We keep hearing from sign shops, panel makers and technical schools that they want a proper engraving machine that fits on a workbench. So let's build a benchtop three-axis CNC engraver for plastics, wood and non-ferrous metals, about 100 a year. It needs 320 x 215 x 95 mm of travel (across, front to back, up and down), 50 mm/s on every axis, 10 kg of work on the table, and it has to stand 100 N sideways at the spindle nose. The spindle should be 730 W on 220 V, run to 24,000 rpm and take ER20 collets, because that's what the customers own. They also own clamps for 8 mm T-slots to DIN 650.

It has to stand in 700 x 680 mm of bench and stay under 700 mm high. I'd like 38 kg, so that two people can put it on the bench without thinking about it. Our control box stays as it is and sits beside the machine: three 36 V stepper channels good for 4 A peak, 24 V for controls, a 220 V, 400 Hz inverter output, and a main contactor with spare break contacts. Metal work needs coolant at the cutter. Assume the shop has air at 2 bar, and carry at least 2 litres of coolant on the machine. There will be chips and spray about. An emergency stop must cut both the axes and the spindle, and the head mustn't sink onto the work when the power goes.

Aim for 3,000 euros in parts and assembly, without the control box. At a hundred a year we can't pay back much tooling, so keep that in mind all the way through. How it's made and who makes it is up to you.

**Design reasoning**

**What 100 N at the nose asks for**

The travel and the side load set the machine; the table load is small. With the head fully down, the collet nut is at 135 mm above the bench and the middle of the X rails is at 367. So 100 N sideways makes 100 × 0.232 = 23 N m at the X carriage. Along Z the drive must push 100 N and also lift the head, about 7.8 kg or 77 N. Along Y it moves the table, about 6.5 kg, plus 10 kg of work.

**Moving the table and not the bridge**

A travelling bridge over a fixed table is the obvious alternative. It saves no mass: the beam alone is about 4.6 kg and the carriage and head 11.5 kg, before any legs or X drive, against 16.5 kg for a loaded table. It also puts the tall legs on guide blocks, and needs a screw on each side or a tie under the table. A fixed bridge can be dowelled and screwed to the base, so I move the table.

The price is depth. A 286 mm table moving 215 sweeps 501 mm, and the Y motor stands behind that. The base beams are 660 long and the machine is 665 deep over its hood and end caps, inside the 680.

**One profile, eleven lengths**

Castings would be stiff and damp well, but patterns and machining don't pay at 100 a year. The cost aim decides for one slotted 6063 profile, 90 x 22, with three solid webs that take the screws. It makes two base beams, two cross members, two columns, a stiffener, three table pieces and the Z slide. That is 4.3 m a machine. Each length is sawn, drilled and tapped, and milled where a rail or a joint needs a true seat.

Side plates of 12 mm 6061 join columns to base. They are laser cut, then drilled and reamed. Sideways a column is only 22 mm thick, so the right one has a second length set crosswise against its outer face. The left one carries an 80 mm square tube for the cables and connectors.

**A beam with its drive inside**

The X screw could lie on top of the beam, in the chips and in the way of the cable chain. Inside, it is sheltered, but the nut must get out. The beam is therefore a box, 90 high and 95 deep, with a 33 mm slot underneath for the nut housing's 29 mm stem. The front wall is 12 mm for the rail threads, and a 50 x 10 floor backs the lower rail. This is a second extrusion with its own die, a tooling cost that I accept. The slot costs torsional stiffness.

A 20 mm arm under the beam links the nut housing to the carriage. Peak thrust acts 63.5 mm above the arm, so 1,425 N × 0.0635 = 90 N m tries to tip a foot 30 mm long. Four M6 screws keep it down if each is tightened to well over 1.5 kN (90 ÷ 0.015 ÷ 4).

**A short carriage and a travelling slide**

If the Z rails stood on the carriage, they would need about 218 mm: 123 over two blocks plus 95 of travel. Hung from the carriage's top at 424 mm, they would end less than 100 mm above the table for good. I turn the guide round. Four blocks sit on a 125 mm high carriage, and the rails ride on the back of a slide with its motor on top. Over the table, the lowest fixed-height piece is then the arm, 179 mm above the table surface.

The X carriage has two blocks on the upper rail, 66 mm apart, and one on the lower. The 23 N m puts about 350 N on each of the upper two. The nose also stands 0.2 m ahead of the screw, which adds about 300 N at right angles to that (100 × 0.2 ÷ 0.066). Both are little for a size 15 guide, whose blocks are rated at over 10 kN each.

The spindle's plate clamps through two long slots. With the lower ends of both plates level, a tip 96 mm below the spindle body stops 3 mm above the table surface. The plate can go 11 mm lower, which brings the tip down to the table.

**Three equal drives**

Each axis has a NEMA 23 stepper coupled straight to a rolled 16 x 5 ball screw. At 50 mm/s the screw turns at 600 rpm, where the motor gives about 0.6 N m. Thrust is 2π × 0.9 × 0.6 ÷ 0.005 = 680 N, against 177 N needed on Z. At its 1.26 N m holding torque it can push 1,425 N, and the joints must take that. The Y nut housing asks more of its screws than the X one: 1,425 × 0.033 ÷ 0.0075 ÷ 2 = 3.1 kN on each of two M5, where class 8.8 can give about 6.

A 10 mm lead would halve the motor speed. But the head's 77 N would then turn an unpowered Z screw with 0.11 N m, as much as the nut, bearings, seal and motor detent are expected to resist. With 5 mm it is 0.055 N m, so I left out a brake, but a hand under the cutter can't rely on drag alone. With a brake, 5 mm is still the better lead: it gives twice the thrust for the same motor torque, and the brake has half as much to hold.

The fixed end is a preloaded pair of 7001 angular-contact bearings in a milled block that also centres the motor. The block is the same on all axes, so 300 a year share one set-up. X and Y float in a 6000 bearing at the far end; the short Z screw has none. Rolled screws and open-loop steppers are the cost aim's choice over ground screws and encoders.

**A table that the machine trues itself**

Three profiles stand 8 mm apart on a 10 mm plate. The gap is the slot's mouth, and the 4 mm slots in the facing edges widen it to 16 below. No T-slot has to be milled. Three PVC strips, 4 mm thick, are bonded on top and skimmed in the machine. Together they measure 325 x 222, and a 7 mm cutter covers 327 x 222, with nothing to spare front to back.

**Coolant, leads and the stop**

The spindle is bought complete, as are guides, screws and motors. A siphon mister draws coolant with the 2 bar air, so there is no pump. Its 2.5 litre canister hangs behind the beam. The head's cables go up the left tube, through the beam and over in a chain; the air line is tied along it. The stop button breaks the coil of the contactor that feeds drivers and inverter. The same contactor shorts the Z motor's windings, which brakes the head further.

**Order of building**

Base, Y rails and Y drive come first, then the table. The outer table profiles cover the block screws, so they go on after those are tight. The portal is built on the bench with its X drive and lowered over the base. With the carriage at its right stop, a key reaches four of the X nut's screws through holes in the floating block; the other two need that block drawn off. The Z unit, spindle, covers and wiring follow. Blanked holes in the beam's top reach the coupling and home sensor later.

**Check against the brief**

The model that follows doesn't yet have the Z brake and the coolant valve asked for here, and that holds up its release.

- Travel 320 x 215 x 95: met, with cushioned stops 1 mm beyond. The Y blocks stay on their 500 mm rails at both ends. On Z the lower blocks' end seals come within 0.3 mm of the rails' ends, and overhang them by 0.7 at the upper stop.
- 50 mm/s: met, 680 N against 177 N.
- 10 kg on the table: met; with the table that is 162 N over four blocks, and one alone is rated at over 10 kN.
- 100 N at the nose: thrust and guides have the margin above. Deflection is to be tested; the beam's share is estimated at 0.03 mm.
- Spindle, ER20 and control box: met with bought parts, without the Z brake; the motors draw 2.8 A a phase, which is 2.8 × √2 = 3.96 A peak of the 4 allowed, so the drivers must be set no higher. Whether the box's stop circuit can feed the brake beside the contactor's coil is to be checked.
- 8 mm T-slots: widths met, 8 and 16. The undercut's mouths are 7.5 high, since DIN 650 asks for at least 7 and mouths of 6.2 would be 0.8 too low. The lower lips, on which a T-nut rests, are 18.75 below the table surface, 0.75 deeper than DIN 650 allows a slot's floor; strips of 3 mm would cure that. Whether the customers' clamps fit is to be tested. M6 hammer heads drop in from above, but T-nuts that slide in from the end need the end caps off.
- 700 x 680 bench: met; the standing machine is 650 x 665. The chain's bow moves half as far as the carriage, and with 950 mm of chain it would stand over 100 mm beyond the beam at the right end. Only 50 are free (700 − 650), so the chain is 740 long between its anchors. At the right stop these are 326 apart, and 140 in height with the head fully down. A sharp fold 510 from the fixed end would already take 510 + √(184² + 140²) = 741, so the bow's outside stays within 510 − 150 + 9 = 369 of the machine's middle, 44 beyond the end cover. With the head up, a round bow needs 326 + π × 118 = 697.
- Height under 700: met without the Z brake, 675 at the upper stop.
- 38 kg: missed. The estimate is 24.6 + 6.5 + 3.7 + 7.8 = 42.6 kg. No cheap change saves 4.6 kg, so a question to the buyer: may two people lift 42.6 kg and the Z brake?
- 2 litres of coolant: met, 2.5. Its flow to the cutter is to be tested at 2 bar with the can nearly empty, when it must rise about 0.28 m. The hose is drawn turned up; bent down to the cutter, its nozzle lies below the can, and coolant can siphon on after the air stops. The line needs a valve that shuts with the air.
- Emergency stop: to be tested with the control box, whose contactor the button drops to cut drivers and inverter.
- Head stays up without power: missed as long as drag alone holds it, since the drag figures are catalogue values and still need a drop test. Z needs a spring-applied brake of at least 0.11 N m (2 × 0.055) that the stop circuit's 24 V releases; whether it fits in the 25 mm of height left (700 − 675), and how its leads reach the control box, has to be worked out.
- 3,000 euros: not costed. The shared profile, common drive, rolled screws and missing encoders serve it; the beam's die and the Z brake work against it. It must be costed before either die, the beam's or the profile's, is ordered.

The rails have no bellows, only the blocks' end seals, so chips must be brushed off. That the machine withstands chips and spray isn't shown: the GX16 sockets have no stated sealing, and the spindle's fan grille is open. A spray trial must settle before release whether the rails get bellows, the sockets sealed types and the grille a shield. A stalled stepper loses its position until the next homing.

design.py (build123d, millimetres) builds the pieces and their assembly, and ends with product, the parts list, where each made piece names the folder of its shop programs. Its other words: bodies: what moves as one, the first standing still; joins: how the copies of a body hold; joints: a tree, each at 0 in the pose drawn; flexible: thin and springy; stops: copies that meet at the end of a range; couples: gears, screws, belts and cables; cables: drawn only; order: each copy with the way it comes from, and how far; show: about six seconds of the product at work; set: formed after fitting; beside: lies by the product; in_place: wound, tied or threaded where it sits; carries: the load of its use; yearly: how many are made in a year; spec: the ratings, loads, sizes and flows of such a product; drives: what moves each axis; tools: tool points with their payload; unit: two parts of one bought reducer or screw. Part 1 of 4:

FILE: design.py
import math
from typing import NamedTuple

from build123d import *


# ---------------------------------------------------------------- sizes
# Metric screws: pitch, clearance hole (ISO 273), counterbore and head
PITCH = {3: 0.5, 4: 0.7, 5: 0.8, 6: 1, 8: 1.25}
CLEARANCE = {3: 3.4, 4: 4.5, 5: 5.5, 6: 6.6, 8: 9}
COUNTERBORE = {3: (6, 3.2), 4: (8, 4.5), 5: (9.5, 5.5), 6: (11, 6.5)}
COUNTERSINK = 2.24  # times the screw's diameter, ISO 10642
SOCKET_HEAD = {3: (5.5, 2.5), 4: (7, 3), 5: (8.5, 4), 6: (10, 5)}  # diameter, key
BUTTON_HEAD = {3: (5.7, 1.65, 2), 4: (7.6, 2.2, 2.5), 5: (9.5, 2.75, 3), 8: (14, 4.4, 5)}  # diameter, height, key
LEAD_IN, PLUG_GRIP = 0.5, 0.03  # plugs, caps and seals are drawn as fitted, this much a side larger than their holes; free, their ribs stand 0.3 prouder
DOWEL_D, DOWEL_PRESS, DOWEL_L, DOWEL_DEPTH = 4, 3.97, 12, 7.5  # a dowel is pressed half-way into one piece and slips into the other
TABLE_DOWEL_L, SIDE_DOWEL_L = 30, 24
DOWEL_SLOT_L, DOWEL_SLOT_W, DOWEL_SLOT_R = 7, 4.02, 1.9  # of two dowels, one locates in a hole; the other, in a slot that points at it, only sets the angle

# The one profile of frame, table and Z slide: a T-slot in each edge, three webs that take the screws
PROFILE_W, PROFILE_T = 90, 22
SLOT_MOUTH, SLOT_LIP, SLOT_W, SLOT_DEPTH = 7.5, 1.8, 10, 4
WEB, WEB_T, MID_WEB_T, PROFILE_WALL = 35, 12, 8, 2
CAP_T = 2

# Size 15 guide (HGR15 rail, HGH15 block)
RAIL_W, RAIL_H, RAIL_PITCH, RAIL_SEAT, RAIL_BORE = 15, 15, 60, 9.7, 7.5
# Rails and blocks stand on bare, milled seats. On each axis the master rail and its blocks lie against a shoulder; the second rail is set parallel to it
# by indicator, within the play of its screws, and its blocks are tightened on it.
SEAT_DEPTH, SEAT_ROOM = 1, 1  # a seat is this much wider than what stands on it
BLOCK_W, BLOCK_H, BLOCK_L, BLOCK_STEEL_L, BLOCK_HOLES, BLOCK_LIFT = 34, 28, 61.4, 39.4, 26, 4.3
GUIDE_H = BLOCK_H - 2 * SEAT_DEPTH  # between the faces of the two pieces that a guide joins

# The drive that the three axes share; z runs along the screw, from the bearing face toward the motor
LEAD, SCREW_D = 5, 16
NUT_D, NUT_L, FLANGE_D, FLANGE_FLATS, FLANGE_T, NUT_CIRCLE = 28, 42, 48, 40, 10, 38  # DIN 69051 nut
FIXED_BORE, FIXED_D, FLOATING_BORE, FLOATING_D, BEARING_W = 12, 28, 10, 26, 8  # 7001 and 6000 bearings
MOTOR_W, MOTOR_L, MOTOR_PILOT, MOTOR_HOLES, MOTOR_FLANGE, SHAFT_D = 56.4, 56, 38.1, 47.14, 5, 8  # NEMA 23
DRIVE_W, DRIVE_L, DRIVE_WALL, DRIVE_BOLTS, DRIVE_PLATE_T = 60, 52, 3, 40, 10
SEAL_D, SPACER_D, SPACER_L, LOCKNUT_L = 24, 17, 8, 8
DRIVE_PILOT, NIP_GAP = 2, 0.5  # the bearing pair stands this deep in its plate; the block stays off the plate, so that its screws clamp the outer rings
PLATE_OUT = DRIVE_PLATE_T - DRIVE_PILOT
HUB_D, HUB_L, SPIDER_L, HUB_Z, HUB_SCREW = 25, 9.5, 6, 24.5, (8, -3.5)
FLOATING_T, STOP_RING_T, STOP_BEARING_T, STOP_WASHER_T = 16, 6, 4, 2
END_ROOM, OVERRUN = 15, 1  # the room beside a nut housing at each end of the travel, and the way from there to the stop
BUFFER_L = END_ROOM - OVERRUN
SENSOR_L, SENSOR_W, SENSOR_H, SENSOR_HOLE, SENSOR_SPOT = 32, 12, 6.5, 24.5, 5
SENSOR_EARLY, SENSOR_GAP = 2.5, 1.5  # a home sensor switches this far before the stop; on the stop, this gap is left in front of those of X and Y

# Base
FOOT_H = 6
BASE_L, BASE_X = 660, 148
BASE_Z = FOOT_H + PROFILE_T
BASE_TOP, BASE_SIDE = BASE_Z + PROFILE_T, BASE_X + PROFILE_W / 2
FRONT_CROSS_Y, REAR_CROSS_Y = 147, 497
SIDE_T, SIDE_FRONT, SIDE_TOE, SIDE_SHOULDER, SIDE_H = 12, 232, 28, 76, 134
SIDE_SCREWS_Y, SIDE_DOWELS_Y = (260, 320, 380, 560, 620), (290, 590)

# Y axis and table
Y_TRAVEL, Y_RAIL_L, Y_SCREW_Z, Y_HOUSING_T = 215, 500, 43, 15
Y_NUT_Y = FRONT_CROSS_Y + PROFILE_W / 2 + END_ROOM + Y_HOUSING_T
Y_PLATE_Y = REAR_CROSS_Y + PROFILE_W / 2
Y_FLOATING_SETBACK = 2  # clear of the nut
Y_FLOATING_Y = FRONT_CROSS_Y + WEB - Y_FLOATING_SETBACK
Y_SENSOR_Y = FRONT_CROSS_Y + PROFILE_W / 2 + BUFFER_L - SENSOR_GAP
Y_LUG_X, Y_FLOATING_SCREWS_X, Y_SENSOR_X, Y_PLATE_SCREWS_X = 51.5, 18, -38, 38
GUSSET_X, GUSSET_T, GUSSET_L, GUSSET_H, GUSSET_SCREW_Z = 18, 10, 87, 30, 53  # under the screw cover
TABLE_Y, TABLE_L, TABLE_GAP, TABLE_PLATE_T = 144, 372, 8, 10
TABLE_PITCH, TABLE_W = PROFILE_W + TABLE_GAP, 3 * PROFILE_W + 2 * TABLE_GAP
Y_RAIL_Z, TABLE_Z = BASE_TOP - SEAT_DEPTH, BASE_TOP + GUIDE_H
TABLE_TOP = TABLE_Z + TABLE_PLATE_T + PROFILE_T
TABLE_BLOCKS_Y, MIDDLE_SCREWS_X, OUTER_SCREWS_X, TABLE_DOWEL_X = 109, 112, 92, 179  # the outer profiles' screws lie between the base beams
TOP_L, TOP_W, TOP_T = 325, 222, 4
SHEET, HOOD_W, Y_HOOD_L, Y_HOOD_Z, Y_HOOD_TOP = 1.5, 97, 121, 10, 76.5
Y_HOOD_SCREWS_Z = (28, 53)
COVER_T, COVER_W, COVER_H, COVER_TOP, COVER_SCREWS_X, COVER_TAB_Z = 1, 50, 11, 65, 16, 70.5

# Bridge
BRIDGE_Y, COLUMN_Z, COLUMN_L = 415, 20, 292
COLUMN_X, COLUMN_Y = BASE_SIDE + SIDE_T + PROFILE_T / 2, BRIDGE_Y + PROFILE_W / 2
COLUMN_SCREWS_Z, COLUMN_DOWELS_Z, TIE_LOW_Z, TIE_HIGH_Z = (64, 146), 105, 122, 280
PAD_T, PAD_IN, PAD_OUT, PAD_SCREWS_X = 10, 182, 320, (191, 313)
PAD_Z = COLUMN_Z + COLUMN_L
BEAM_L, BEAM_H, BEAM_D, END_COVER_T = 644, 90, 95, 3
BEAM_FRONT, BEAM_TOP_WALL, BEAM_BACK, BEAM_RIB, FLOOR_W, FLOOR_T = 12, 8, 4, 24, 50, 10
BEAM_Z = PAD_Z + PAD_T
BEAM_TOP, BEAM_MID = BEAM_Z + BEAM_H, BEAM_Z + BEAM_H / 2
HOUSING_W, HOUSING_WALL, HOUSING_Z, HOUSING_FOOT_H = 80, 3, 32, 14
HOUSING_X, HOUSING_L = -(COLUMN_X + PROFILE_T / 2 + HOUSING_W / 2), PAD_Z - HOUSING_Z
PANEL_W, PANEL_H, PANEL_T, PANEL_Z, PANEL_COLUMN, PANEL_ROW, PANEL_FIRST_ROW = 72, 244, 3, 170, 13, 26, -90
BOARD_W, BOARD_H, BOARD_T, BOARD_UP, STANDOFF_L = 48, 68, 1.6, 66, 12

# X axis
X_TRAVEL, HEAD_X, X_RAILS_APART, X_UPPER_L, X_LOWER_L, X_BLOCK_X = 320, -150, 74, 454, 394, 33
X_SEAT_DEPTH = 0.5  # milled out of the beam's front wall and ceiling for the screw's two bearing blocks
X_SCREW_Y, X_SCREW_Z = BRIDGE_Y + BEAM_FRONT - X_SEAT_DEPTH + DRIVE_W / 2, BEAM_TOP - BEAM_TOP_WALL + X_SEAT_DEPTH - DRIVE_W / 2
X_HOUSING_T, X_NUT_X, STEM_W, STEM_ROOM = 30, 15, 29, 1.5  # the nut housing's stem goes down behind the beam's floor
STEM_Y = BRIDGE_Y + BEAM_D - BEAM_FRONT - STEM_ROOM - STEM_W / 2
X_DRIVE_X = -X_TRAVEL / 2 + X_NUT_X - X_HOUSING_T - END_ROOM - PLATE_OUT
X_FLOATING_X = X_TRAVEL / 2 + X_NUT_X + END_ROOM + FLOATING_T / 2
CARRIAGE_W, CARRIAGE_H, CARRIAGE_Z, CARRIAGE_T, BLOCK_PLATE_T, ARM_LAP = 130, 125, 299, 12, 15, 12
X_RAIL_Y, CARRIAGE_Y, CARRIAGE_TOP = BRIDGE_Y + SEAT_DEPTH, BRIDGE_Y - GUIDE_H, CARRIAGE_Z + CARRIAGE_H
BLOCK_PLATE_Y = CARRIAGE_Y - CARRIAGE_T
CARRIAGE_RELIEF = 0.5  # the carriage plate ends this far under the Z nut housing, which seats on the block plate alone, square to the Z blocks
CARRIAGE_PLATE_H = CARRIAGE_H - CARRIAGE_RELIEF
CHANNEL_W, CHANNEL_DEPTH, CHANNEL_SCREW_Y, ARM_T = 30, 10, 26, 20

# Z axis
Z_TRAVEL, Z_RAIL_L, Z_RAIL_X, SLIDE_Z, SLIDE_L = 95, 230, 34, 292, 255
SLIDE_BACK = BLOCK_PLATE_Y - BLOCK_PLATE_T - GUIDE_H
Z_RAIL_Y, SLIDE_FRONT, SLIDE_TOP = SLIDE_BACK - SEAT_DEPTH, SLIDE_BACK - PROFILE_T, SLIDE_Z + SLIDE_L
Z_SCREW_Y, Z_HOUSING_T, Z_BLOCK_PITCH, BACK_T = SLIDE_BACK + FLANGE_FLATS / 2 + 1, 20, 62, 2
Z_NUT_Z = CARRIAGE_TOP + Z_HOUSING_T
Z_DOWN = SLIDE_TOP - Z_NUT_Z - END_ROOM
Z_UP = Z_TRAVEL - Z_DOWN
Z_HOOD_D, Z_HOOD_H, Z_HOOD_SCREWS_Y = 85, 120, (339, 374)
HEAD_PLATE_W, HEAD_PLATE_T, HEAD_PLATE_Z, SLOTTED_H, MOUNT_H = 118, 10, 299, 238, 132
CLAMP_X, CLAMP_PITCH, CLAMP_Z, STRIP_T = 51, 46, 76, 5

# Spindle: rectangular body, ER20 nose
SPINDLE_W, SPINDLE_FRONT, SPINDLE_BACK, SPINDLE_L, SPINDLE_BORE = 60, 48, 38, 180, 52
TOOL_Y = SLIDE_FRONT - 2 * HEAD_PLATE_T - SPINDLE_BACK
TERMINAL_Z, TERMINAL_W, TERMINAL_H = 123.5, 57, 20
SHAFT_END, TOOL_TIP = -71, -96

# Chain, canister and mister
CHAIN_D, CHAIN_Y, CHAIN_LIFT, CHAIN_FIXED_X, CHAIN_TOP_Z, ANCHOR_L, ANCHOR_HOLES = 18, 436, 10.5, -165, 651, 30, 33
CANISTER_L, CANISTER_W, CANISTER_H, CANISTER_NECK_X = 190, 100, 199, -68
HOLDER_W, HOLDER_Z = 48, 294
HOLDER_T, HOLDER_SCREWS_X, HOLDER_SCREWS_Z, HOLDER_GAP = 3, 14, 395, 4
MISTER_Y, MISTER_Z, HOSE_PITCH = -50, 39, 15
HOSE_TURNS = [(-94, -16), (-106, 6), (-120, 38), (-145, 66), (155, 80), (110, 80), (75, 78), (42, 68), (30, 58), (27, 50)]  # bearing and climb of each link
NOZZLE_TURN = (27, 48)


# ---------------------------------------------------------------- hole tables and outlines
class Holes(NamedTuple):
    """Like holes in one face: the way that face looks ("+Z"), its level, the spots in the two other coordinates, and the depth.
    kind: tapped (blind), threaded (through), clear, counterbored or countersunk for a screw of that size; drilled, reamed (through) or dowel (reamed, blind) to that diameter."""
    kind: str
    size: float
    face: str
    level: float
    spots: list
    depth: float
    sunk: float = 0  # a counterbore's depth, where it isn't the usual one

    def counterbore(self):
        diameter, depth = COUNTERBORE[self.size]
        return diameter, self.sunk or depth

    def outward(self):
        return Vector(*[int(self.face[0] + "1") * (axis == self.face[1]) for axis in "XYZ"])

    def points(self):
        k = "XYZ".index(self.face[1])
        return [Vector(*spot[:k], self.level, *spot[k:]) for spot in self.spots]

    def mouths(self):
        return [Plane(origin=point, z_dir=self.outward()).location for point in self.points()]

    def drilled_depth(self):
        return self.depth + 2 * PITCH[self.size]


def drill(table):
    """Cuts a table of holes into the part that is being built."""
    for row in table.values():
        with Locations(*row.mouths()):
            if row.kind == "counterbored":
                CounterBoreHole(CLEARANCE[row.size] / 2, row.counterbore()[0] / 2, row.counterbore()[1], row.depth)
            elif row.kind == "countersunk":
                CounterSinkHole(CLEARANCE[row.size] / 2, COUNTERSINK * row.size / 2, row.depth, 90)
            else:
                Hole((CLEARANCE[row.size] if row.kind == "clear" else row.size) / 2, row.depth)
            if row.kind == "tapped":
                Hole((row.size - PITCH[row.size]) / 2, row.drilled_depth())


def seats(row, *places):
    """Where the screws of a row of holes bear, for each place of its piece."""
    sunk = row.counterbore()[1] if row.kind == "counterbored" else 0
    return [place * mouth * Pos(0, 0, -sunk) for place in places for mouth in row.mouths()]


def pins(row, *places):
    """Where the dowels that are pressed into a row of holes stand, for each place of its piece."""
    return [seat * Pos(0, 0, -DOWEL_L / 2) for seat in seats(row, *places)]


def grid(across, along):
    return [(u, v) for u in across for v in along]


def pair(half, about=0):
    return (about - half, about + half)


def square(side, about=(0, 0)):
    return grid(pair(side / 2, about[0]), pair(side / 2, about[1]))


def box_corners(u0, u1, v0, v1, radius):
    return [(u0, v0, radius), (u1, v0, radius), (u1, v1, radius), (u0, v1, radius)]


def dowel_slot(u, v):
    return box_corners(*pair(DOWEL_SLOT_L / 2, u), *pair(DOWEL_SLOT_W / 2, v), DOWEL_SLOT_R)


def mirrored(half):
    """A whole outline from the corners of its right half."""
    return half + [(-u, v, radius) for u, v, radius in reversed(half)]


def outline(corners):
    """A sketch from corners (u, v, radius), given anticlockwise."""
    with BuildSketch() as sketch:
        Polygon(*[corner[:2] for corner in corners], align=None)
        for u, v, radius in corners:
            if radius:
                fillet(sketch.vertices().sort_by_distance((u, v, 0))[0], radius)
    return sketch.sketch


def turned(points):
    """A half section (radius, z) to revolve about z."""
    with BuildSketch(Plane.XZ) as sketch:
        Polygon(*points, align=None)
    return sketch.sketch


def bore_through(diameter, thickness):
    """A seat through a plate that lies under z = 0, with a lead-in at both ends."""
    r = diameter / 2
    revolve(turned([(0, -thickness), (r + LEAD_IN, -thickness), (r, LEAD_IN - thickness), (r, -LEAD_IN), (r + LEAD_IN, 0), (0, 0)]), Axis.Z, mode=Mode.SUBTRACT)


def rail_holes(length):
    count = int((length - RAIL_W) // RAIL_PITCH) + 1
    return [(length - (count - 1) * RAIL_PITCH) / 2 + k * RAIL_PITCH for k in range(count)]


UP, DOWN = (Align.CENTER, Align.CENTER, Align.MIN), (Align.CENTER, Align.CENTER, Align.MAX)

# ---------------------------------------------------------------- pieces cut from the profile
EDGE, FACE = PROFILE_W / 2, PROFILE_T / 2
SLOT_FLOOR = EDGE - SLOT_DEPTH
PROFILE = mirrored([(EDGE, -FACE, 1.5), (EDGE, -SLOT_MOUTH / 2, 0.5), (EDGE - SLOT_LIP, -SLOT_MOUTH / 2, 0.5), (EDGE - SLOT_LIP, -SLOT_W / 2, 0.5), (SLOT_FLOOR, -SLOT_W / 2, 0.5),
                    (SLOT_FLOOR, SLOT_W / 2, 0.5), (EDGE - SLOT_LIP, SLOT_W / 2, 0.5), (EDGE - SLOT_LIP, SLOT_MOUTH / 2, 0.5), (EDGE, SLOT_MOUTH / 2, 0.5), (EDGE, FACE, 1.5)])
CAVITY_IN, CAVITY_OUT, CAVITY_HALF = MID_WEB_T / 2, SLOT_FLOOR - WEB_T, FACE - PROFILE_WALL
CAVITIES = [box_corners(-CAVITY_OUT, -CAVITY_IN, -CAVITY_HALF, CAVITY_HALF, 2), box_corners(CAVITY_IN, CAVITY_OUT, -CAVITY_HALF, CAVITY_HALF, 2)]


def seat_sides(middle, width, shoulder=0):
    """The two sides of a guide's seat; shoulder is -1 or 1 for the side that locates, and 0 where the guide floats."""
    return pair((width + SEAT_ROOM) / 2, middle - shoulder * SEAT_ROOM / 2)


def rail_bed(x, z0, z1, shoulder=0, run_out=6):
    return box_corners(*seat_sides(x, RAIL_W, shoulder), z0 - run_out, z1 + run_out, run_out)


def profile(length, table, beds=()):
    """A length of the profile along z from 0: its width on x, its faces at y = -11 and 11."""
    with BuildPart() as part:
        extrude(outline(PROFILE), length)
        for cavity in CAVITIES:
            extrude(outline(cavity), length, mode=Mode.SUBTRACT)
        for bed in beds:
            extrude(Plane.XZ.offset(-FACE) * outline(bed), SEAT_DEPTH, mode=Mode.SUBTRACT)
        drill(table)
    return part.part


# The base beam's z runs from its rear end to the front, and its +y face is the top. The left one carries the master rail.
BASE_BED, LEAD_CLIP_Y = rail_bed(0, BASE_L - Y_RAIL_L, BASE_L, -1), 582
# A side plate's front dowel stands in a reamed hole; its rear one stands in a slot along the beam, and only sets the portal upright
BASE_DOWEL_Z, BASE_SLOT_Z = [BASE_L - y for y in SIDE_DOWELS_Y]
BASE_DOWEL_SLOT, BASE_SLOT_DEPTH = dowel_slot(BASE_SLOT_Z, 0), SIDE_DOWEL_L - SIDE_T + 1
CROSS_DOWEL_SLOT = dowel_slot(WEB, BASE_L - REAR_CROSS_Y)  # in the underside
BASE_EDGES = [Plane(origin=(x, 0, 0), x_dir=(0, 0, 1), z_dir=(x, 0, 0)) for x in pair(EDGE)]
BASE_BEAM_HOLES = {
    "rail": Holes("tapped", 4, "+Y", FACE - SEAT_DEPTH, grid([0], [BASE_L - y for y in rail_holes(Y_RAIL_L)]), 9),
    "lead clip": Holes("tapped", 4, "-Y", -FACE, [(0, BASE_L - LEAD_CLIP_Y)], 8),
    "cross": Holes("counterbored", 5, "+Y", FACE, grid(pair(WEB), [BASE_L - y for y in pair(WEB, FRONT_CROSS_Y) + pair(WEB, REAR_CROSS_Y)]), PROFILE_T),
    "right": Holes("threaded", 5, "+X", SLOT_FLOOR, grid([0], [BASE_L - y for y in SIDE_SCREWS_Y]), WEB_T),
    "left": Holes("threaded", 5, "-X", -SLOT_FLOOR, grid([0], [BASE_L - y for y in SIDE_SCREWS_Y]), WEB_T),
    "cross dowels": Holes("dowel", DOWEL_D, "-Y", -FACE, [(0, BASE_L - FRONT_CROSS_Y), (-WEB, BASE_L - REAR_CROSS_Y)], DOWEL_DEPTH),
    "right dowel": Holes("reamed", DOWEL_D, "+X", SLOT_FLOOR, [(0, BASE_DOWEL_Z)], WEB_T),
    "left dowel": Holes("reamed", DOWEL_D, "-X", -SLOT_FLOOR, [(0, BASE_DOWEL_Z)], WEB_T),
}


def make_base_beam():
    with BuildPart() as part:
        add(profile(BASE_L, BASE_BEAM_HOLES, [BASE_BED]))
        extrude(Plane.XZ.offset(FACE) * outline(CROSS_DOWEL_SLOT), -DOWEL_DEPTH, mode=Mode.SUBTRACT)
        for edge in BASE_EDGES:
            extrude(edge * outline(BASE_DOWEL_SLOT), -BASE_SLOT_DEPTH, mode=Mode.SUBTRACT)
    return part.part


# A cross member's z runs from left to right, its +x edge is the rear one and its +y face the top.
def cross_holes(feet_web, dowels):
    return {
        "dowels": Holes("dowel", DOWEL_PRESS, "+Y", FACE, grid([0], [z + dowel for z in pair(BASE_X, BASE_SIDE) for dowel in dowels]), DOWEL_DEPTH),
        "base": Holes("tapped", 5, "+Y", FACE, grid(pair(WEB), pair(WEB, BASE_SIDE - BASE_X) + pair(WEB, BASE_SIDE + BASE_X)), 11),
        "feet": Holes("tapped", 5, "-Y", -FACE, grid([feet_web], pair(BASE_X, BASE_SIDE)), 11),
    }


FRONT_CROSS_HOLES = cross_holes(-WEB, [0]) | {
    "floating block": Holes("counterbored", 5, "-Y", -FACE, grid([WEB], pair(Y_FLOATING_SCREWS_X, BASE_SIDE)), PROFILE_T),
    "sensor": Holes("tapped", 3, "+Y", FACE, [(Y_SENSOR_Y - SENSOR_HOLE - FRONT_CROSS_Y, BASE_SIDE + Y_SENSOR_X)], 8),
}
REAR_CROSS_HOLES = cross_holes(WEB, pair(WEB)) | {
    "motor plate": Holes("threaded", 5, "+X", SLOT_FLOOR, grid([0], pair(Y_PLATE_SCREWS_X, BASE_SIDE)), WEB_T),
    "gussets": Holes("counterbored", 5, "-Y", -FACE, grid(pair(WEB), pair(GUSSET_X, BASE_SIDE)), PROFILE_T),
}


def make_front_cross_member():
    return profile(2 * BASE_SIDE, FRONT_CROSS_HOLES)


def make_rear_cross_member():
    return profile(2 * BASE_SIDE, REAR_CROSS_HOLES)


# A column's +y face lies on the side plate.
COLUMN_HOLES = {
    "side plate": Holes("counterbored", 5, "-Y", -FACE, grid(pair(WEB), [z - COLUMN_Z for z in COLUMN_SCREWS_Z]), PROFILE_T),
    "low tie": Holes("clear", 5, "+Y", FACE, [(0, TIE_LOW_Z - COLUMN_Z)], PROFILE_T),
    "high tie": Holes("countersunk", 5, "+Y", FACE, [(0, TIE_HIGH_Z - COLUMN_Z)], PROFILE_T),
    "pad": Holes("tapped", 5, "+Z", COLUMN_L, grid(pair(WEB), [0]), 13.5),
    "side dowels": Holes("dowel", DOWEL_PRESS, "+Y", FACE, grid(pair(WEB), [COLUMN_DOWELS_Z - COLUMN_Z]), DOWEL_DEPTH),
    "pad dowel": Holes("dowel", DOWEL_PRESS, "+Z", COLUMN_L, [(0, 0)], DOWEL_DEPTH),
}
STIFFENER_HOLES = {
    "ties": Holes("threaded", 5, "-X", -SLOT_FLOOR, grid([0], [TIE_LOW_Z - COLUMN_Z, TIE_HIGH_Z - COLUMN_Z]), WEB_T),
    "pad": COLUMN_HOLES["pad"],
}


def make_column():
    return profile(COLUMN_L, COLUMN_HOLES)


def make_column_stiffener():
    return profile(COLUMN_L, STIFFENER_HOLES)


# The gaps between the three table profiles and the slots in their edges make T-slots, 8 wide and 16 in the undercut as DIN 650 has them.
# An M6 hammer head of 15.5 x 7.5 drops in from above, and turns until its corners meet the slot's floors.
def table_screws(x):
    return {"plate": Holes("tapped", 5, "-Y", -FACE, grid(pair(WEB), pair(x, TABLE_L / 2)), 13)}


TABLE_PROFILE_HOLES = table_screws(OUTER_SCREWS_X)
TABLE_MIDDLE_HOLES = table_screws(MIDDLE_SCREWS_X) | {"dowels": Holes("reamed", DOWEL_PRESS, "-Y", -FACE, grid([0], pair(TABLE_DOWEL_X, TABLE_L / 2)), PROFILE_T)}


def make_outer_table_profile():
    return profile(TABLE_L, TABLE_PROFILE_HOLES)


def make_middle_table_profile():
    return profile(TABLE_L, TABLE_MIDDLE_HOLES)


SLOTTED_SCREWS_Z = (345, 410)
# The Z sensor lies flush in the slide's back and looks at the nut housing's front, 1 away; the ball nut passes at 7. Its lead goes up inside the slide
Z_SENSOR_Z = CARRIAGE_TOP - Z_UP - OVERRUN + SENSOR_EARLY - SENSOR_SPOT
SENSOR_POCKET = box_corners(-20, SENSOR_W / 2 + 1.5, Z_SENSOR_Z - SLIDE_Z - 3, Z_SENSOR_Z - SLIDE_Z + SENSOR_L + 26, 5)
SLIDE_BEDS = [rail_bed(-Z_RAIL_X, 0, Z_RAIL_L, -1), rail_bed(Z_RAIL_X, 0, Z_RAIL_L)]
SLIDE_HOLES = {
    "rails": Holes("tapped", 4, "+Y", FACE - SEAT_DEPTH, grid(pair(Z_RAIL_X), rail_holes(Z_RAIL_L)), 9),
    "sensor": Holes("tapped", 3, "+Y", FACE - SENSOR_H, [(0, Z_SENSOR_Z + SENSOR_HOLE - SLIDE_Z)], 8),
    "access": Holes("drilled", 12, "+Y", FACE, [(0, CARRIAGE_Z + CHANNEL_SCREW_Y - SLIDE_Z)], PROFILE_T),  # for the block plate's lowest screw
    "slotted plate": Holes("tapped", 5, "-Y", -FACE, grid(pair(WEB), [z - SLIDE_Z for z in SLOTTED_SCREWS_Z]), 12),
    "motor plate": Holes("tapped", 5, "+Z", SLIDE_L, grid(pair(WEB), [0]), 13),
}


def make_z_slide():
    with BuildPart() as part:
        add(profile(SLIDE_L, SLIDE_HOLES, SLIDE_BEDS))
        extrude(Plane.XZ.offset(-FACE) * outline(SENSOR_POCKET), SENSOR_H, mode=Mode.SUBTRACT)
    return part.part


# ---------------------------------------------------------------- side plates, pads and bridge beam
def plate(corners, thickness, table, windows=(), beds=()):
    """A flat piece whose top face is z = 0; beds are guide seats in its underside."""
    with BuildPart() as part:
        extrude(outline(corners), -thickness)
        for window in windows:
            extrude(outline(window), -thickness, mode=Mode.SUBTRACT)
        for bed in beds:
            extrude(Plane.XY.offset(-thickness) * outline(bed), SEAT_DEPTH, mode=Mode.SUBTRACT)
        drill(table)
    return part.part


# x runs back from the column's middle, y up from the lower edge; z = 0 is the right plate's outer face.
SIDE_PLATE = [(SIDE_FRONT - COLUMN_Y, 0, 1), (BASE_L - COLUMN_Y, 0, 1), (BASE_L - COLUMN_Y, PROFILE_T, 1), (EDGE, SIDE_SHOULDER, 2), (EDGE, SIDE_H, 1),
              (-EDGE, SIDE_H, 1), (-EDGE, SIDE_SHOULDER, 2), (SIDE_FRONT - COLUMN_Y, SIDE_TOE, 1)]


def side_plate_holes(outer, inner):
    level = {"+Z": 0, "-Z": -SIDE_T}
    return {
        "base": Holes("counterbored", 5, outer, level[outer], grid([y - COLUMN_Y for y in SIDE_SCREWS_Y], [FACE]), SIDE_T),
        "column": Holes("threaded", 5, outer, level[outer], grid(pair(WEB), [z - BASE_Z for z in COLUMN_SCREWS_Z]), SIDE_T),
        "tie": Holes("countersunk", 5, inner, level[inner], [(0, TIE_LOW_Z - BASE_Z)], SIDE_T),
        "base dowels": Holes("reamed", DOWEL_PRESS, outer, level[outer], grid([y - COLUMN_Y for y in SIDE_DOWELS_Y], [FACE]), SIDE_T),
        "column dowel": Holes("dowel", DOWEL_D, outer, level[outer], [(-WEB, COLUMN_DOWELS_Z - BASE_Z)], DOWEL_DEPTH),
    }


RIGHT_SIDE_HOLES, LEFT_SIDE_HOLES = side_plate_holes("+Z", "-Z"), side_plate_holes("-Z", "+Z")
COLUMN_DOWEL_SLOT = dowel_slot(WEB, COLUMN_DOWELS_Z - BASE_Z)  # under the column


def make_right_side_plate():
    with BuildPart() as part:
        add(plate(SIDE_PLATE, SIDE_T, RIGHT_SIDE_HOLES))
        extrude(outline(COLUMN_DOWEL_SLOT), -DOWEL_DEPTH, mode=Mode.SUBTRACT)
    return part.part


def make_left_side_plate():
    with BuildPart() as part:
        add(plate(SIDE_PLATE, SIDE_T, LEFT_SIDE_HOLES))
        extrude(Plane.XY.offset(-SIDE_T) * outline(COLUMN_DOWEL_SLOT), DOWEL_DEPTH, mode=Mode.SUBTRACT)
    return part.part


# A pad closes the beam's underside over a column; x from the column's middle, y from the beam's face.
BEAM_FEET_Y = pair(BEAM_D / 2 - BEAM_FRONT / 2, BEAM_D / 2)
STIFFENER_X = COLUMN_X + FACE + EDGE
X_SENSOR_X, LEADS_Y = X_DRIVE_X + PLATE_OUT + BUFFER_L - SENSOR_GAP, 76.5  # the X sensor and the head's leads lie behind the X drive
RIGHT_PAD = box_corners(PAD_IN - COLUMN_X, PAD_OUT - COLUMN_X, 0, BEAM_D, 1)
LEFT_PAD = box_corners(COLUMN_X - PAD_OUT, COLUMN_X - PAD_IN, 0, BEAM_D, 1)
PAD_LEADS_Y = 70
PAD_WINDOW = box_corners(-86, -15, *pair(6, PAD_LEADS_Y), 5)  # cable way into the housing
PAD_DOWEL_SLOT = dowel_slot(0, BEAM_FEET_Y[1])  # locates the beam fore and aft only, and so takes up the base's width
RIGHT_PAD_HOLES = {
    "column": Holes("counterbored", 5, "+Z", 0, grid([0], pair(WEB, EDGE)) + grid(pair(WEB, STIFFENER_X - COLUMN_X), [EDGE]), PAD_T),
    "beam": Holes("counterbored", 5, "-Z", -PAD_T, grid([x - COLUMN_X for x in PAD_SCREWS_X], BEAM_FEET_Y), PAD_T),
    "dowel": Holes("reamed", DOWEL_D, "+Z", 0, [(0, EDGE)], PAD_T),
}
LEFT_PAD_HOLES = {
    "column": Holes("counterbored", 5, "+Z", 0, grid([0], pair(WEB, EDGE)), PAD_T),
    "beam": Holes("counterbored", 5, "-Z", -PAD_T, grid([COLUMN_X - x for x in PAD_SCREWS_X], BEAM_FEET_Y), PAD_T),
    "dowels": Holes("reamed", DOWEL_D, "+Z", 0, [(0, EDGE), (0, BEAM_FEET_Y[1])], PAD_T),
    "sensor": Holes("threaded", 3, "+Z", 0, [(X_SENSOR_X - SENSOR_HOLE + COLUMN_X, LEADS_Y)], PAD_T),
}


def make_right_pad():
    with BuildPart() as part:
        add(plate(RIGHT_PAD, PAD_T, RIGHT_PAD_HOLES))
        extrude(outline(PAD_DOWEL_SLOT), -DOWEL_DEPTH, mode=Mode.SUBTRACT)
    return part.part


def make_left_pad():
    return plate(LEFT_PAD, PAD_T, LEFT_PAD_HOLES, [PAD_WINDOW])


# The beam is a box with a slot along its underside for the X nut's stem; the floor in front of the slot backs the lower rail.
# Its origin is the middle of the lower front edge.
BEAM_INSIDE, RIB_Y, BACK_Y = BEAM_H - BEAM_TOP_WALL, BEAM_D - BEAM_FRONT, BEAM_D - BEAM_BACK
BEAM = [(0, 0, 1), (FLOOR_W, 0, 1), (FLOOR_W, FLOOR_T, 1), (BEAM_FRONT, FLOOR_T, 4), (BEAM_FRONT, BEAM_INSIDE, 1), (RIB_Y, BEAM_INSIDE, 1), (RIB_Y, BEAM_H - BEAM_RIB, 2),
        (BACK_Y, BEAM_H - BEAM_RIB, 2), (BACK_Y, BEAM_RIB, 2), (RIB_Y, BEAM_RIB, 2), (RIB_Y, 0, 1), (BEAM_D, 0, 1), (BEAM_D, BEAM_H, 1), (0, BEAM_H, 1)]
X_RAIL_Z, BED_RUN_OUT = pair(X_RAILS_APART / 2, BEAM_H / 2), 6
X_BEDS = [box_corners(-X_UPPER_L / 2 - BED_RUN_OUT, length - X_UPPER_L / 2 + BED_RUN_OUT, *sides, BED_RUN_OUT) for length, sides in (  # open at the beam's edges; the upper rail is the master
    (X_LOWER_L, (-BED_RUN_OUT, seat_sides(X_RAIL_Z[0], RAIL_W)[1])), (X_UPPER_L, (seat_sides(X_RAIL_Z[1], RAIL_W, -1)[0], BEAM_H + BED_RUN_OUT)))]
X_SEAT_R = 8.5
X_SEATS = [box_corners(x0 - X_SEAT_R, x1 + X_SEAT_R, BEAM_FRONT - X_SEAT_DEPTH, RIB_Y - 2, X_SEAT_R)  # milled from below, through the floor
           for x0, x1 in ((X_DRIVE_X - DRIVE_L, X_DRIVE_X - DRIVE_PILOT), pair(FLOATING_T / 2, X_FLOATING_X))]
SENSOR_FREE_SIDE, SENSOR_FREE_AHEAD, SENSOR_FREE_R = 7, 12, 7.5  # beside and ahead of the X sensor's face the lower rib is cut back, so that it sees only the nut housing
SENSOR_RELIEF = box_corners(X_SENSOR_X - SENSOR_FREE_R, X_SENSOR_X + SENSOR_FREE_AHEAD + SENSOR_FREE_R, LEADS_Y - SENSOR_W / 2, LEADS_Y + SENSOR_W / 2 + SENSOR_FREE_SIDE, SENSOR_FREE_R)
SENSOR_RELIEF_DEPTH = BEAM_RIB + 2
EARTH_Z = 12
DRIVE_MOUNT_X, DRIVE_MOUNT_Z, END_SCREWS_Z = 23, (20, 32), 26
CABLE_SLOT = box_corners(-266, -229, *pair(5.5, LEADS_Y), 5)
KEY_HOLES = [(-HUB_SCREW[0], HUB_Z + HUB_L / 2), (HUB_SCREW[0], HUB_Z + 1.5 * HUB_L + SPIDER_L)]  # in the drive block, over the coupling's two screws
BEAM_HOLES = {
    "rails": Holes("tapped", 4, "-Y", SEAT_DEPTH, [(x - X_UPPER_L / 2, z) for length, z in zip((X_LOWER_L, X_UPPER_L), X_RAIL_Z) for x in rail_holes(length)], 7.5),
    "floating block": Holes("clear", 8, "-Y", 0, [(X_FLOATING_X, BEAM_H / 2)], BEAM_FRONT),
    "drive": Holes("clear", 5, "+Z", BEAM_H, grid([X_DRIVE_X - z for z in DRIVE_MOUNT_Z], pair(DRIVE_MOUNT_X, X_SCREW_Y - BRIDGE_Y)), BEAM_TOP_WALL),
    "anchor": Holes("threaded", 4, "+Z", BEAM_H, [(CHAIN_FIXED_X, CHAIN_Y + ANCHOR_HOLES / 2 - BRIDGE_Y)], BEAM_TOP_WALL),
    "anchor front": Holes("tapped", 4, "+Z", BEAM_H, [(CHAIN_FIXED_X, CHAIN_Y - ANCHOR_HOLES / 2 - BRIDGE_Y)], 7),
    "blanking screw": Holes("threaded", 5, "+Z", BEAM_H, [(-272, 35)], BEAM_TOP_WALL),
    "key": Holes("threaded", 5, "+Z", BEAM_H, [(X_DRIVE_X - z, X_SCREW_Y - BRIDGE_Y - x) for x, z in KEY_HOLES] + [(X_SENSOR_X - SENSOR_HOLE, LEADS_Y)], BEAM_TOP_WALL),  # over the coupling's and the sensor's screws; blanked
    "dowels": Holes("dowel", DOWEL_PRESS, "-Z", 0, grid(pair(COLUMN_X), BEAM_FEET_Y[1:]), DOWEL_DEPTH),
    "earth": Holes("threaded", 4, "+Y", BEAM_D, [(HOUSING_X, EARTH_Z)], BEAM_FRONT),
    "pads": Holes("tapped", 5, "-Z", 0, grid([side * x for side in (-1, 1) for x in PAD_SCREWS_X], BEAM_FEET_Y), 12.5),
    "holder": Holes("threaded", 5, "+Y", BEAM_D, grid(pair(HOLDER_SCREWS_X), [HOLDER_SCREWS_Z - BEAM_Z]), BEAM_FRONT),
    "right end": Holes("tapped", 3, "+X", BEAM_L / 2, grid(BEAM_FEET_Y, pair(END_SCREWS_Z, BEAM_H / 2)), 8),
    "left end": Holes("tapped", 3, "-X", -BEAM_L / 2, grid(BEAM_FEET_Y, pair(END_SCREWS_Z, BEAM_H / 2)), 8),
}


def make_bridge_beam():
    with BuildPart() as part:
        extrude(Plane.YZ * outline(BEAM), BEAM_L / 2, both=True)
        for bed in X_BEDS:
            extrude(Plane.XZ * outline(bed), -SEAT_DEPTH, mode=Mode.SUBTRACT)
        for seat in X_SEATS:
            extrude(outline(seat), BEAM_INSIDE + X_SEAT_DEPTH, mode=Mode.SUBTRACT)
        extrude(outline(SENSOR_RELIEF), SENSOR_RELIEF_DEPTH, mode=Mode.SUBTRACT)
        extrude(Plane.XY.offset(BEAM_H) * outline(CABLE_SLOT), -BEAM_TOP_WALL, mode=Mode.SUBTRACT)
        drill(BEAM_HOLES)
    return part.part


END_COVER = box_corners(*pair(BEAM_D / 2), *pair(BEAM_H / 2), 1)
END_COVER_HOLES = {"beam": Holes("countersunk", 3, "+Z", 0, grid([y - BEAM_D / 2 for y in BEAM_FEET_Y], pair(END_SCREWS_Z)), END_COVER_T)}


def make_end_cover():
    return plate(END_COVER, END_COVER_T, END_COVER_HOLES)


# ---------------------------------------------------------------- junction housing on the left column
RIVET_NUT_D, RIVET_NUT_L = 7, 12
PANEL_SCREWS = grid(pair(20), pair(PANEL_H / 2 - 8))
HOUSING_WINDOW = box_corners(*pair(27), *pair(PANEL_H / 2 - 16, PANEL_Z - HOUSING_Z), 5)
HOUSING_HOLES = {
    "ties": Holes("drilled", RIVET_NUT_D, "+X", HOUSING_W / 2, grid([EDGE - HOUSING_W / 2], [TIE_LOW_Z - HOUSING_Z, TIE_HIGH_Z - HOUSING_Z]), HOUSING_WALL),
    "panel": Holes("threaded", 3, "+Y", HOUSING_W / 2, [(x, z + PANEL_Z - HOUSING_Z) for x, z in PANEL_SCREWS], HOUSING_WALL),
    "earth": Holes("clear", 4, "+Y", HOUSING_W / 2, [(0, HOUSING_L - 10)], HOUSING_WALL),  # the housing's own stud
}


def make_junction_housing():
    with BuildPart() as part:
        with BuildSketch():
            Rectangle(HOUSING_W, HOUSING_W)
            Rectangle(HOUSING_W - 2 * HOUSING_WALL, HOUSING_W - 2 * HOUSING_WALL, mode=Mode.SUBTRACT)
        extrude(amount=HOUSING_L)
        extrude(Plane.XZ.offset(-HOUSING_W / 2) * outline(HOUSING_WINDOW), HOUSING_WALL, mode=Mode.SUBTRACT)
        drill(HOUSING_HOLES)
    return part.part


# The panel seen from behind the machine
PORTS = {name: (PANEL_COLUMN * (1 - 2 * (k % 2)), PANEL_FIRST_ROW + PANEL_ROW * (k // 2)) for k, name in enumerate(
    ["stop lead", "zero lead", "Y motor lead", "Y sensor lead", "spindle", "air", "Y motor", "Z motor", "X motor", "signals"])}
GLANDS = list(PORTS)[:4]
EARTH_SPOT = (0, PANEL_FIRST_ROW + 2.5 * PANEL_ROW)
BOARD_SCREWS = grid(pair(BOARD_W / 2 - 4), pair(BOARD_H / 2 - 4))
PANEL = box_corners(*pair(PANEL_W / 2), *pair(PANEL_H / 2), 4)
PANEL_HOLES = {
    "screws": Holes("clear", 3, "+Z", 0, PANEL_SCREWS, PANEL_T),
    "earth": Holes("clear", 4, "+Z", 0, [EARTH_SPOT], PANEL_T),
    "glands": Holes("drilled", 12.3, "+Z", 0, [PORTS[name] for name in GLANDS], PANEL_T),  # M12 glands
    "sockets": Holes("drilled", 16.3, "+Z", 0, [PORTS[name] for name in PORTS if name not in GLANDS], PANEL_T),  # M16 sockets
    "standoffs": Holes("reamed", 4.2, "+Z", 0, [(x, y + BOARD_UP) for x, y in BOARD_SCREWS], PANEL_T),
}


def make_connector_panel():
    return plate(PANEL, PANEL_T, PANEL_HOLES)


BOARD = box_corners(*pair(BOARD_W / 2), *pair(BOARD_H / 2), 2)
BOARD_PLUGS = {"signals": (0, -22), "stop": (16, -14), "X sensor": (-16.5, 20), "Z sensor": (-5.5, 20), "Y sensor": (5.5, 20), "zero": (16.5, 20)}
BOARD_HOLES = {"screws": Holes("drilled", 3.2, "+Z", BOARD_T, BOARD_SCREWS, BOARD_T)}


def make_sensor_board():
    with BuildPart() as part:
        extrude(outline(BOARD), BOARD_T)
        drill(BOARD_HOLES)
    return part.part


# ---------------------------------------------------------------- drive pieces
PILOT_BORE = MOTOR_PILOT + 0.05
BEARINGS_L = 2 * BEARING_W
DRIVE_FACE, BEARING_RECESS = DRIVE_PILOT + NIP_GAP, (FIXED_D, DRIVE_PILOT)
COUPLING_WINDOW = box_corners(-13, 13, HUB_Z, DRIVE_L - 3, 5)
DRIVE_BLOCK = box_corners(*pair(DRIVE_W / 2), *pair(DRIVE_W / 2), 2)
DRIVE_BLOCK_HOLES = {
    "plate": Holes("tapped", 4, "-Z", DRIVE_FACE, square(DRIVE_BOLTS), 10),
    "motor": Holes("tapped", 4, "+Z", DRIVE_L, square(MOTOR_HOLES), 9),
    "mount": Holes("tapped", 5, "+Y", DRIVE_W / 2, grid(pair(DRIVE_MOUNT_X), DRIVE_MOUNT_Z), 10.5),
    "key": Holes("drilled", 5, "+Y", DRIVE_W / 2, KEY_HOLES, 15),
}


def make_drive_block():
    """Holds the bearing pair and the motor's pilot in line; a window on one side and two key holes on the other give on to the coupling's screws."""
    with BuildPart() as part:
        extrude(Plane.XY.offset(DRIVE_FACE) * outline(DRIVE_BLOCK), DRIVE_L - DRIVE_FACE)
        revolve(turned([(0, DRIVE_FACE), (FIXED_D / 2 + LEAD_IN, DRIVE_FACE), (FIXED_D / 2, DRIVE_FACE + LEAD_IN), (FIXED_D / 2, BEARINGS_L), (SEAL_D / 2, BEARINGS_L), (SEAL_D / 2, BEARINGS_L + DRIVE_WALL),
                        (PILOT_BORE / 2, BEARINGS_L + DRIVE_WALL), (PILOT_BORE / 2, DRIVE_L - LEAD_IN), (PILOT_BORE / 2 + LEAD_IN, DRIVE_L), (0, DRIVE_L)]), Axis.Z, mode=Mode.SUBTRACT)
        extrude(Plane.XZ * outline(COUPLING_WINDOW), DRIVE_W / 2, mode=Mode.SUBTRACT)
        drill(DRIVE_BLOCK_HOLES)
    return part.part


SPACER_BORE = FIXED_BORE + 0.03


def make_bearing_spacer():
    """Lies between the screw's shoulder and the bearings; the seal runs on it."""
    with BuildPart() as part:
        Cylinder(SPACER_D / 2, SPACER_L, align=DOWN)
        Hole(SPACER_BORE / 2)
        chamfer(part.edges().filter_by(GeomType.CIRCLE).group_by(SortBy.RADIUS)[-1], LEAD_IN)
    return part.part


def seated_plate(corners, thickness, bore, table, step=None):
    """A plate with a bore at its origin; a step (diameter, depth) widens it from the top."""
    with BuildPart() as part:
        extrude(outline(corners), -thickness)
        bore_through(bore, thickness)
        if step:
            r, depth = step[0] / 2, step[1]
            revolve(turned([(0, -depth), (r, -depth), (r, -LEAD_IN), (r + LEAD_IN, 0), (0, 0)]), Axis.Z, mode=Mode.SUBTRACT)
        drill(table)
    return part.part


BEARING_COVER_HOLES = {"block": Holes("counterbored", 4, "-Z", -DRIVE_PLATE_T, square(DRIVE_BOLTS), DRIVE_PLATE_T)}
BEARING_COVER = box_corners(*pair(DRIVE_W / 2 - 1), *pair(DRIVE_W / 2 - 1), 2)  # clear of the beam's walls
HOOD_INSIDE = HOOD_W / 2 - SHEET


def make_bearing_cover():
    return seated_plate(BEARING_COVER, DRIVE_PLATE_T, SEAL_D, BEARING_COVER_HOLES, BEARING_RECESS)


Y_MOTOR_PLATE = box_corners(*pair(HOOD_INSIDE), Y_HOOD_Z - Y_SCREW_Z, Y_HOOD_TOP - SHEET - Y_SCREW_Z, 2)
Y_HOOD_SPOTS = grid([z - Y_SCREW_Z for z in Y_HOOD_SCREWS_Z], [-DRIVE_PLATE_T / 2])
Y_MOTOR_PLATE_HOLES = BEARING_COVER_HOLES | {
    "cross member": Holes("clear", 5, "+Z", 0, grid(pair(Y_PLATE_SCREWS_X), [FOOT_H + FACE - Y_SCREW_Z]), DRIVE_PLATE_T),
    "gussets": Holes("counterbored", 5, "+Z", 0, grid(pair(GUSSET_X), [GUSSET_SCREW_Z - Y_SCREW_Z]), DRIVE_PLATE_T),
    "screw cover": Holes("threaded", 4, "-Z", -DRIVE_PLATE_T, grid(pair(COVER_SCREWS_X), [COVER_TAB_Z - Y_SCREW_Z]), DRIVE_PLATE_T),
    "hood right": Holes("tapped", 3, "+X", HOOD_INSIDE, Y_HOOD_SPOTS, 5.5),
    "hood left": Holes("tapped", 3, "-X", -HOOD_INSIDE, Y_HOOD_SPOTS, 5.5),
}


def make_y_motor_plate():
    return seated_plate(Y_MOTOR_PLATE, DRIVE_PLATE_T, SEAL_D, Y_MOTOR_PLATE_HOLES, BEARING_RECESS)


# Two gussets tie the top of the Y motor plate to both webs of the cross member; x runs forward from the plate, y up.
GUSSET = [(0, 0, 1), (GUSSET_L, 0, 1), (GUSSET_L, 16, 3), (20, GUSSET_H, 10), (0, GUSSET_H, 1)]
GUSSET_HOLES = {
    "cross member": Holes("tapped", 5, "-Y", 0, grid(pair(WEB, EDGE), [-GUSSET_T / 2]), 10),
    "motor plate": Holes("tapped", 5, "-X", 0, [(GUSSET_SCREW_Z - BASE_Z, -GUSSET_T / 2)], 11),
}


def make_y_gusset():
    return plate(GUSSET, GUSSET_T, GUSSET_HOLES)


Z_BACK_Y = SLIDE_FRONT + Z_HOOD_D - BACK_T
Z_MOTOR_PLATE = box_corners(*pair(HOOD_INSIDE), SLIDE_FRONT + SHEET - Z_SCREW_Y, Z_BACK_Y - Z_SCREW_Y, 2)
Z_HOUSING_SCREWS_X, BACK_SCREWS_X, Z_LEAD_HOLE = 35, 14, (-19, -35.5)
BLOCK_PLATE_MID = (BLOCK_PLATE_T - SEAT_DEPTH) / 2
Z_HOUSING_SCREWS = grid(pair(Z_HOUSING_SCREWS_X), [BLOCK_PLATE_Y - BLOCK_PLATE_MID - Z_SCREW_Y])
Z_HOOD_SPOTS = grid([y - Z_SCREW_Y for y in Z_HOOD_SCREWS_Y], [-DRIVE_PLATE_T / 2])

Z_MOTOR_PLATE_HOLES = BEARING_COVER_HOLES | {
    "slide": Holes("counterbored", 5, "+Z", 0, grid(pair(WEB), [SLIDE_BACK - FACE - Z_SCREW_Y]), DRIVE_PLATE_T),
    "key": Holes("drilled", 6.6, "+Z", 0, Z_HOUSING_SCREWS, DRIVE_PLATE_T),  # lets a key down to the nut housing's screws, to set the nut true
    "lead": Holes("drilled", 6.6, "+Z", 0, [Z_LEAD_HOLE], DRIVE_PLATE_T),
    "hood right": Holes("tapped", 3, "+X", HOOD_INSIDE, Z_HOOD_SPOTS, 5.5),
    "hood left": Holes("tapped", 3, "-X", -HOOD_INSIDE, Z_HOOD_SPOTS, 5.5),
    "back sheet": Holes("tapped", 4, "+Y", Z_BACK_Y - Z_SCREW_Y, grid(pair(BACK_SCREWS_X), [-DRIVE_PLATE_T / 2]), 8),
}


def make_z_motor_plate():
    return seated_plate(Z_MOTOR_PLATE, DRIVE_PLATE_T, SEAL_D, Z_MOTOR_PLATE_HOLES, BEARING_RECESS)


NUT_SCREWS = [(NUT_CIRCLE / 2 * math.cos(math.radians(a)), NUT_CIRCLE / 2 * math.sin(math.radians(a))) for a in (-45, 0, 45, 135, 180, 225)]
FLOATING_SEAT, FLOATING_PASSAGE = (FLOATING_D, (FLOATING_T + BEARING_W) / 2 + 0.5), 22  # the bearing floats 0.5 off its shoulder
Y_FLOATING_BLOCK = box_corners(*pair(COVER_W / 2 - 2 * COVER_T), BASE_Z - Y_SCREW_Z, COVER_TOP - COVER_T - Y_SCREW_Z, 1)
Y_FLOATING_HOLES = {
    "cross member": Holes("tapped", 5, "-Y", BASE_Z - Y_SCREW_Z, grid(pair(Y_FLOATING_SCREWS_X), [Y_FLOATING_SETBACK - FLOATING_T / 2]), 10),
    "screw cover": Holes("tapped", 4, "+Y", COVER_TOP - COVER_T - Y_SCREW_Z, grid(pair(COVER_SCREWS_X), [-FLOATING_T / 2]), 8.5),
}
X_FLOATING_BLOCK = box_corners(*pair(DRIVE_W / 2), -32, DRIVE_W / 2, 2)
X_FLOATING_HOLES = {
    "beam": Holes("tapped", 8, "+X", DRIVE_W / 2, [(BEAM_MID - X_SCREW_Z, -FLOATING_T / 2)], 13.5),
    "key": Holes("drilled", 5, "+Z", 0, NUT_SCREWS[2:], FLOATING_T),  # lets a key through to the four nut screws that lie clear of the thread, to set the nut true
}


def make_y_floating_block():
    return seated_plate(Y_FLOATING_BLOCK, FLOATING_T, FLOATING_PASSAGE, Y_FLOATING_HOLES, FLOATING_SEAT)


def make_x_floating_block():
    return seated_plate(X_FLOATING_BLOCK, FLOATING_T, FLOATING_PASSAGE, X_FLOATING_HOLES, FLOATING_SEAT)


# Nut housings: the nut's flange bears on z = 0.
NUT_BORE = NUT_D + 0.4  # room to set the nut true to its screw before it is tightened
Y_LUG_TOP = TABLE_Z - Y_SCREW_Z
Y_NUT_HOUSING = mirrored([(42, -27, 4), (42, Y_LUG_TOP - 10, 3.5), (58, Y_LUG_TOP - 10, 1), (58, Y_LUG_TOP, 1), (30, Y_LUG_TOP, 1),
                          (30, 8, 4), (21, 8, 4), (21, FLANGE_FLATS / 2, 1)])  # the two notches pass the screw cover's flanges
Y_NUT_HOLES = {
    "nut": Holes("threaded", 5, "+Z", 0, NUT_SCREWS, Y_HOUSING_T),
    "buffers": Holes("threaded", 4, "+Z", 0, [(-34, -20.5)], Y_HOUSING_T),
    "table": Holes("threaded", 5, "+Y", Y_LUG_TOP, grid(pair(Y_LUG_X), [-Y_HOUSING_T / 2]), 10),
}
ARM_TOP, STEM_SCREWS = CARRIAGE_Z + ARM_LAP, 17
STEM_FRONT, STEM_BACK = pair(STEM_W / 2, STEM_Y - X_SCREW_Y)
X_NUT_HOUSING = [(STEM_FRONT, ARM_TOP - X_SCREW_Z, 1), (STEM_BACK, ARM_TOP - X_SCREW_Z, 1), (STEM_BACK, -10, 10), (25, 24, 2), (-25, 24, 2), (-25, -32, 4), (STEM_FRONT, -32, 11)]
X_NUT_HOLES = {
    "nut": Holes("tapped", 5, "+Z", 0, NUT_SCREWS, 12),
    "buffers": Holes("tapped", 4, "+Z", 0, [(0, -25.5)], 8),
    "arm": Holes("tapped", 6, "-Y", ARM_TOP - X_SCREW_Z, square(STEM_SCREWS, (STEM_Y - X_SCREW_Y, -X_HOUSING_T / 2)), 13.5),
}
X_NUT_HOLES["far buffer"] = X_NUT_HOLES["buffers"]._replace(face="-Z", level=-X_HOUSING_T)
Z_NUT_HOUSING = mirrored([(25, -FLANGE_FLATS / 2, 2), (25, 6, 5), (42, 6, 2), (42, CARRIAGE_Y - Z_SCREW_Y, 2)])
Z_NUT_HOLES = {
    "nut": Holes("threaded", 5, "+Z", 0, NUT_SCREWS, Z_HOUSING_T),
    "buffers": Holes("tapped", 4, "+Z", 0, [(0, 26.5)], 8),
    "carriage": Holes("counterbored", 5, "+Z", 0, Z_HOUSING_SCREWS, Z_HOUSING_T),
}


def make_y_nut_housing():
    return seated_plate(Y_NUT_HOUSING, Y_HOUSING_T, NUT_BORE, Y_NUT_HOLES)


def make_x_nut_housing():
    return seated_plate(X_NUT_HOUSING, X_HOUSING_T, NUT_BORE, X_NUT_HOLES)


def make_z_nut_housing():
    return seated_plate(Z_NUT_HOUSING, Z_HOUSING_T, NUT_BORE, Z_NUT_HOLES)


# ---------------------------------------------------------------- table
TABLE_BLOCKS = grid(pair(BASE_X), pair(TABLE_BLOCKS_Y))
TABLE_PLATE = box_corners(*pair(TABLE_L / 2), *pair(TABLE_W / 2), 1)
TABLE_WINDOWS = [box_corners(*pair(48, x), *pair(53, -3), 10) for x in pair(52)] + [box_corners(*pair(80), -128, -72, 10), box_corners(*pair(80), 86, 128, 10)]
SEAT_RUN_OUT = 8  # the blocks' seats go right across their plates
TABLE_SEATS = [box_corners(*seat_sides(x, BLOCK_W, shoulder), *pair(TABLE_W / 2 + SEAT_RUN_OUT), SEAT_RUN_OUT) for x, shoulder in zip(pair(BASE_X), (-1, 0))]
TABLE_DOWEL_SLOT = dowel_slot(TABLE_DOWEL_X, 0)  # under the middle profile
TABLE_PLATE_HOLES = {
    "blocks": Holes("counterbored", 4, "+Z", 0, [spot for block in TABLE_BLOCKS for spot in square(BLOCK_HOLES, block)], TABLE_PLATE_T, sunk=5.5),
    "nut housing": Holes("counterbored", 5, "+Z", 0, grid(pair(Y_LUG_X), [Y_NUT_Y - Y_HOUSING_T / 2 - TABLE_Y]), TABLE_PLATE_T),
    "dowel": Holes("reamed", DOWEL_D, "+Z", 0, [(-TABLE_DOWEL_X, 0)], TABLE_PLATE_T),
    "profiles": Holes("counterbored", 5, "-Z", -TABLE_PLATE_T, grid(pair(MIDDLE_SCREWS_X), pair(WEB)) + grid(pair(OUTER_SCREWS_X), pair(WEB, -TABLE_PITCH) + pair(WEB, TABLE_PITCH)), TABLE_PLATE_T),
}


def make_table_plate():
    return plate(TABLE_PLATE, TABLE_PLATE_T, TABLE_PLATE_HOLES, [*TABLE_WINDOWS, TABLE_DOWEL_SLOT], TABLE_SEATS)


# The strips are bonded on and then skimmed by the machine itself, so they are centred on the tool's reach; they are cut here at their finished thickness
TOP_SETBACK = TOOL_Y - Y_TRAVEL / 2 - TABLE_Y
MIDDLE_STRIP = box_corners(*pair(TOP_L / 2), *pair(EDGE), 1)
FRONT_STRIP, OUTER_STRIP = [mirrored([(TOP_L / 2, 0, 1), (TOP_L / 2, width, 6)]) for width in pair(TOP_SETBACK, TOP_W / 2 - EDGE - TABLE_GAP)]


def make_front_table_strip():
    return plate(FRONT_STRIP, TOP_T, {})


def make_middle_table_strip():
    return plate(MIDDLE_STRIP, TOP_T, {})


def make_outer_table_strip():
    return plate(OUTER_STRIP, TOP_T, {})


# ---------------------------------------------------------------- carriage; plates are seen from the front, y up from their lower edge
CARRIAGE = [(-CARRIAGE_W / 2, 0, 2), (50, 0, 2), (CARRIAGE_W / 2, 83, 2), (CARRIAGE_W / 2, CARRIAGE_H, 0), (-CARRIAGE_W / 2, CARRIAGE_H, 0)]
CARRIAGE_PLATE = [(u, min(v, CARRIAGE_PLATE_H), radius) for u, v, radius in CARRIAGE]
X_BLOCKS = [(x, BEAM_Z + z - CARRIAGE_Z) for x, z in [(-X_BLOCK_X, X_RAIL_Z[0]), (-X_BLOCK_X, X_RAIL_Z[1]), (X_BLOCK_X, X_RAIL_Z[1])]]
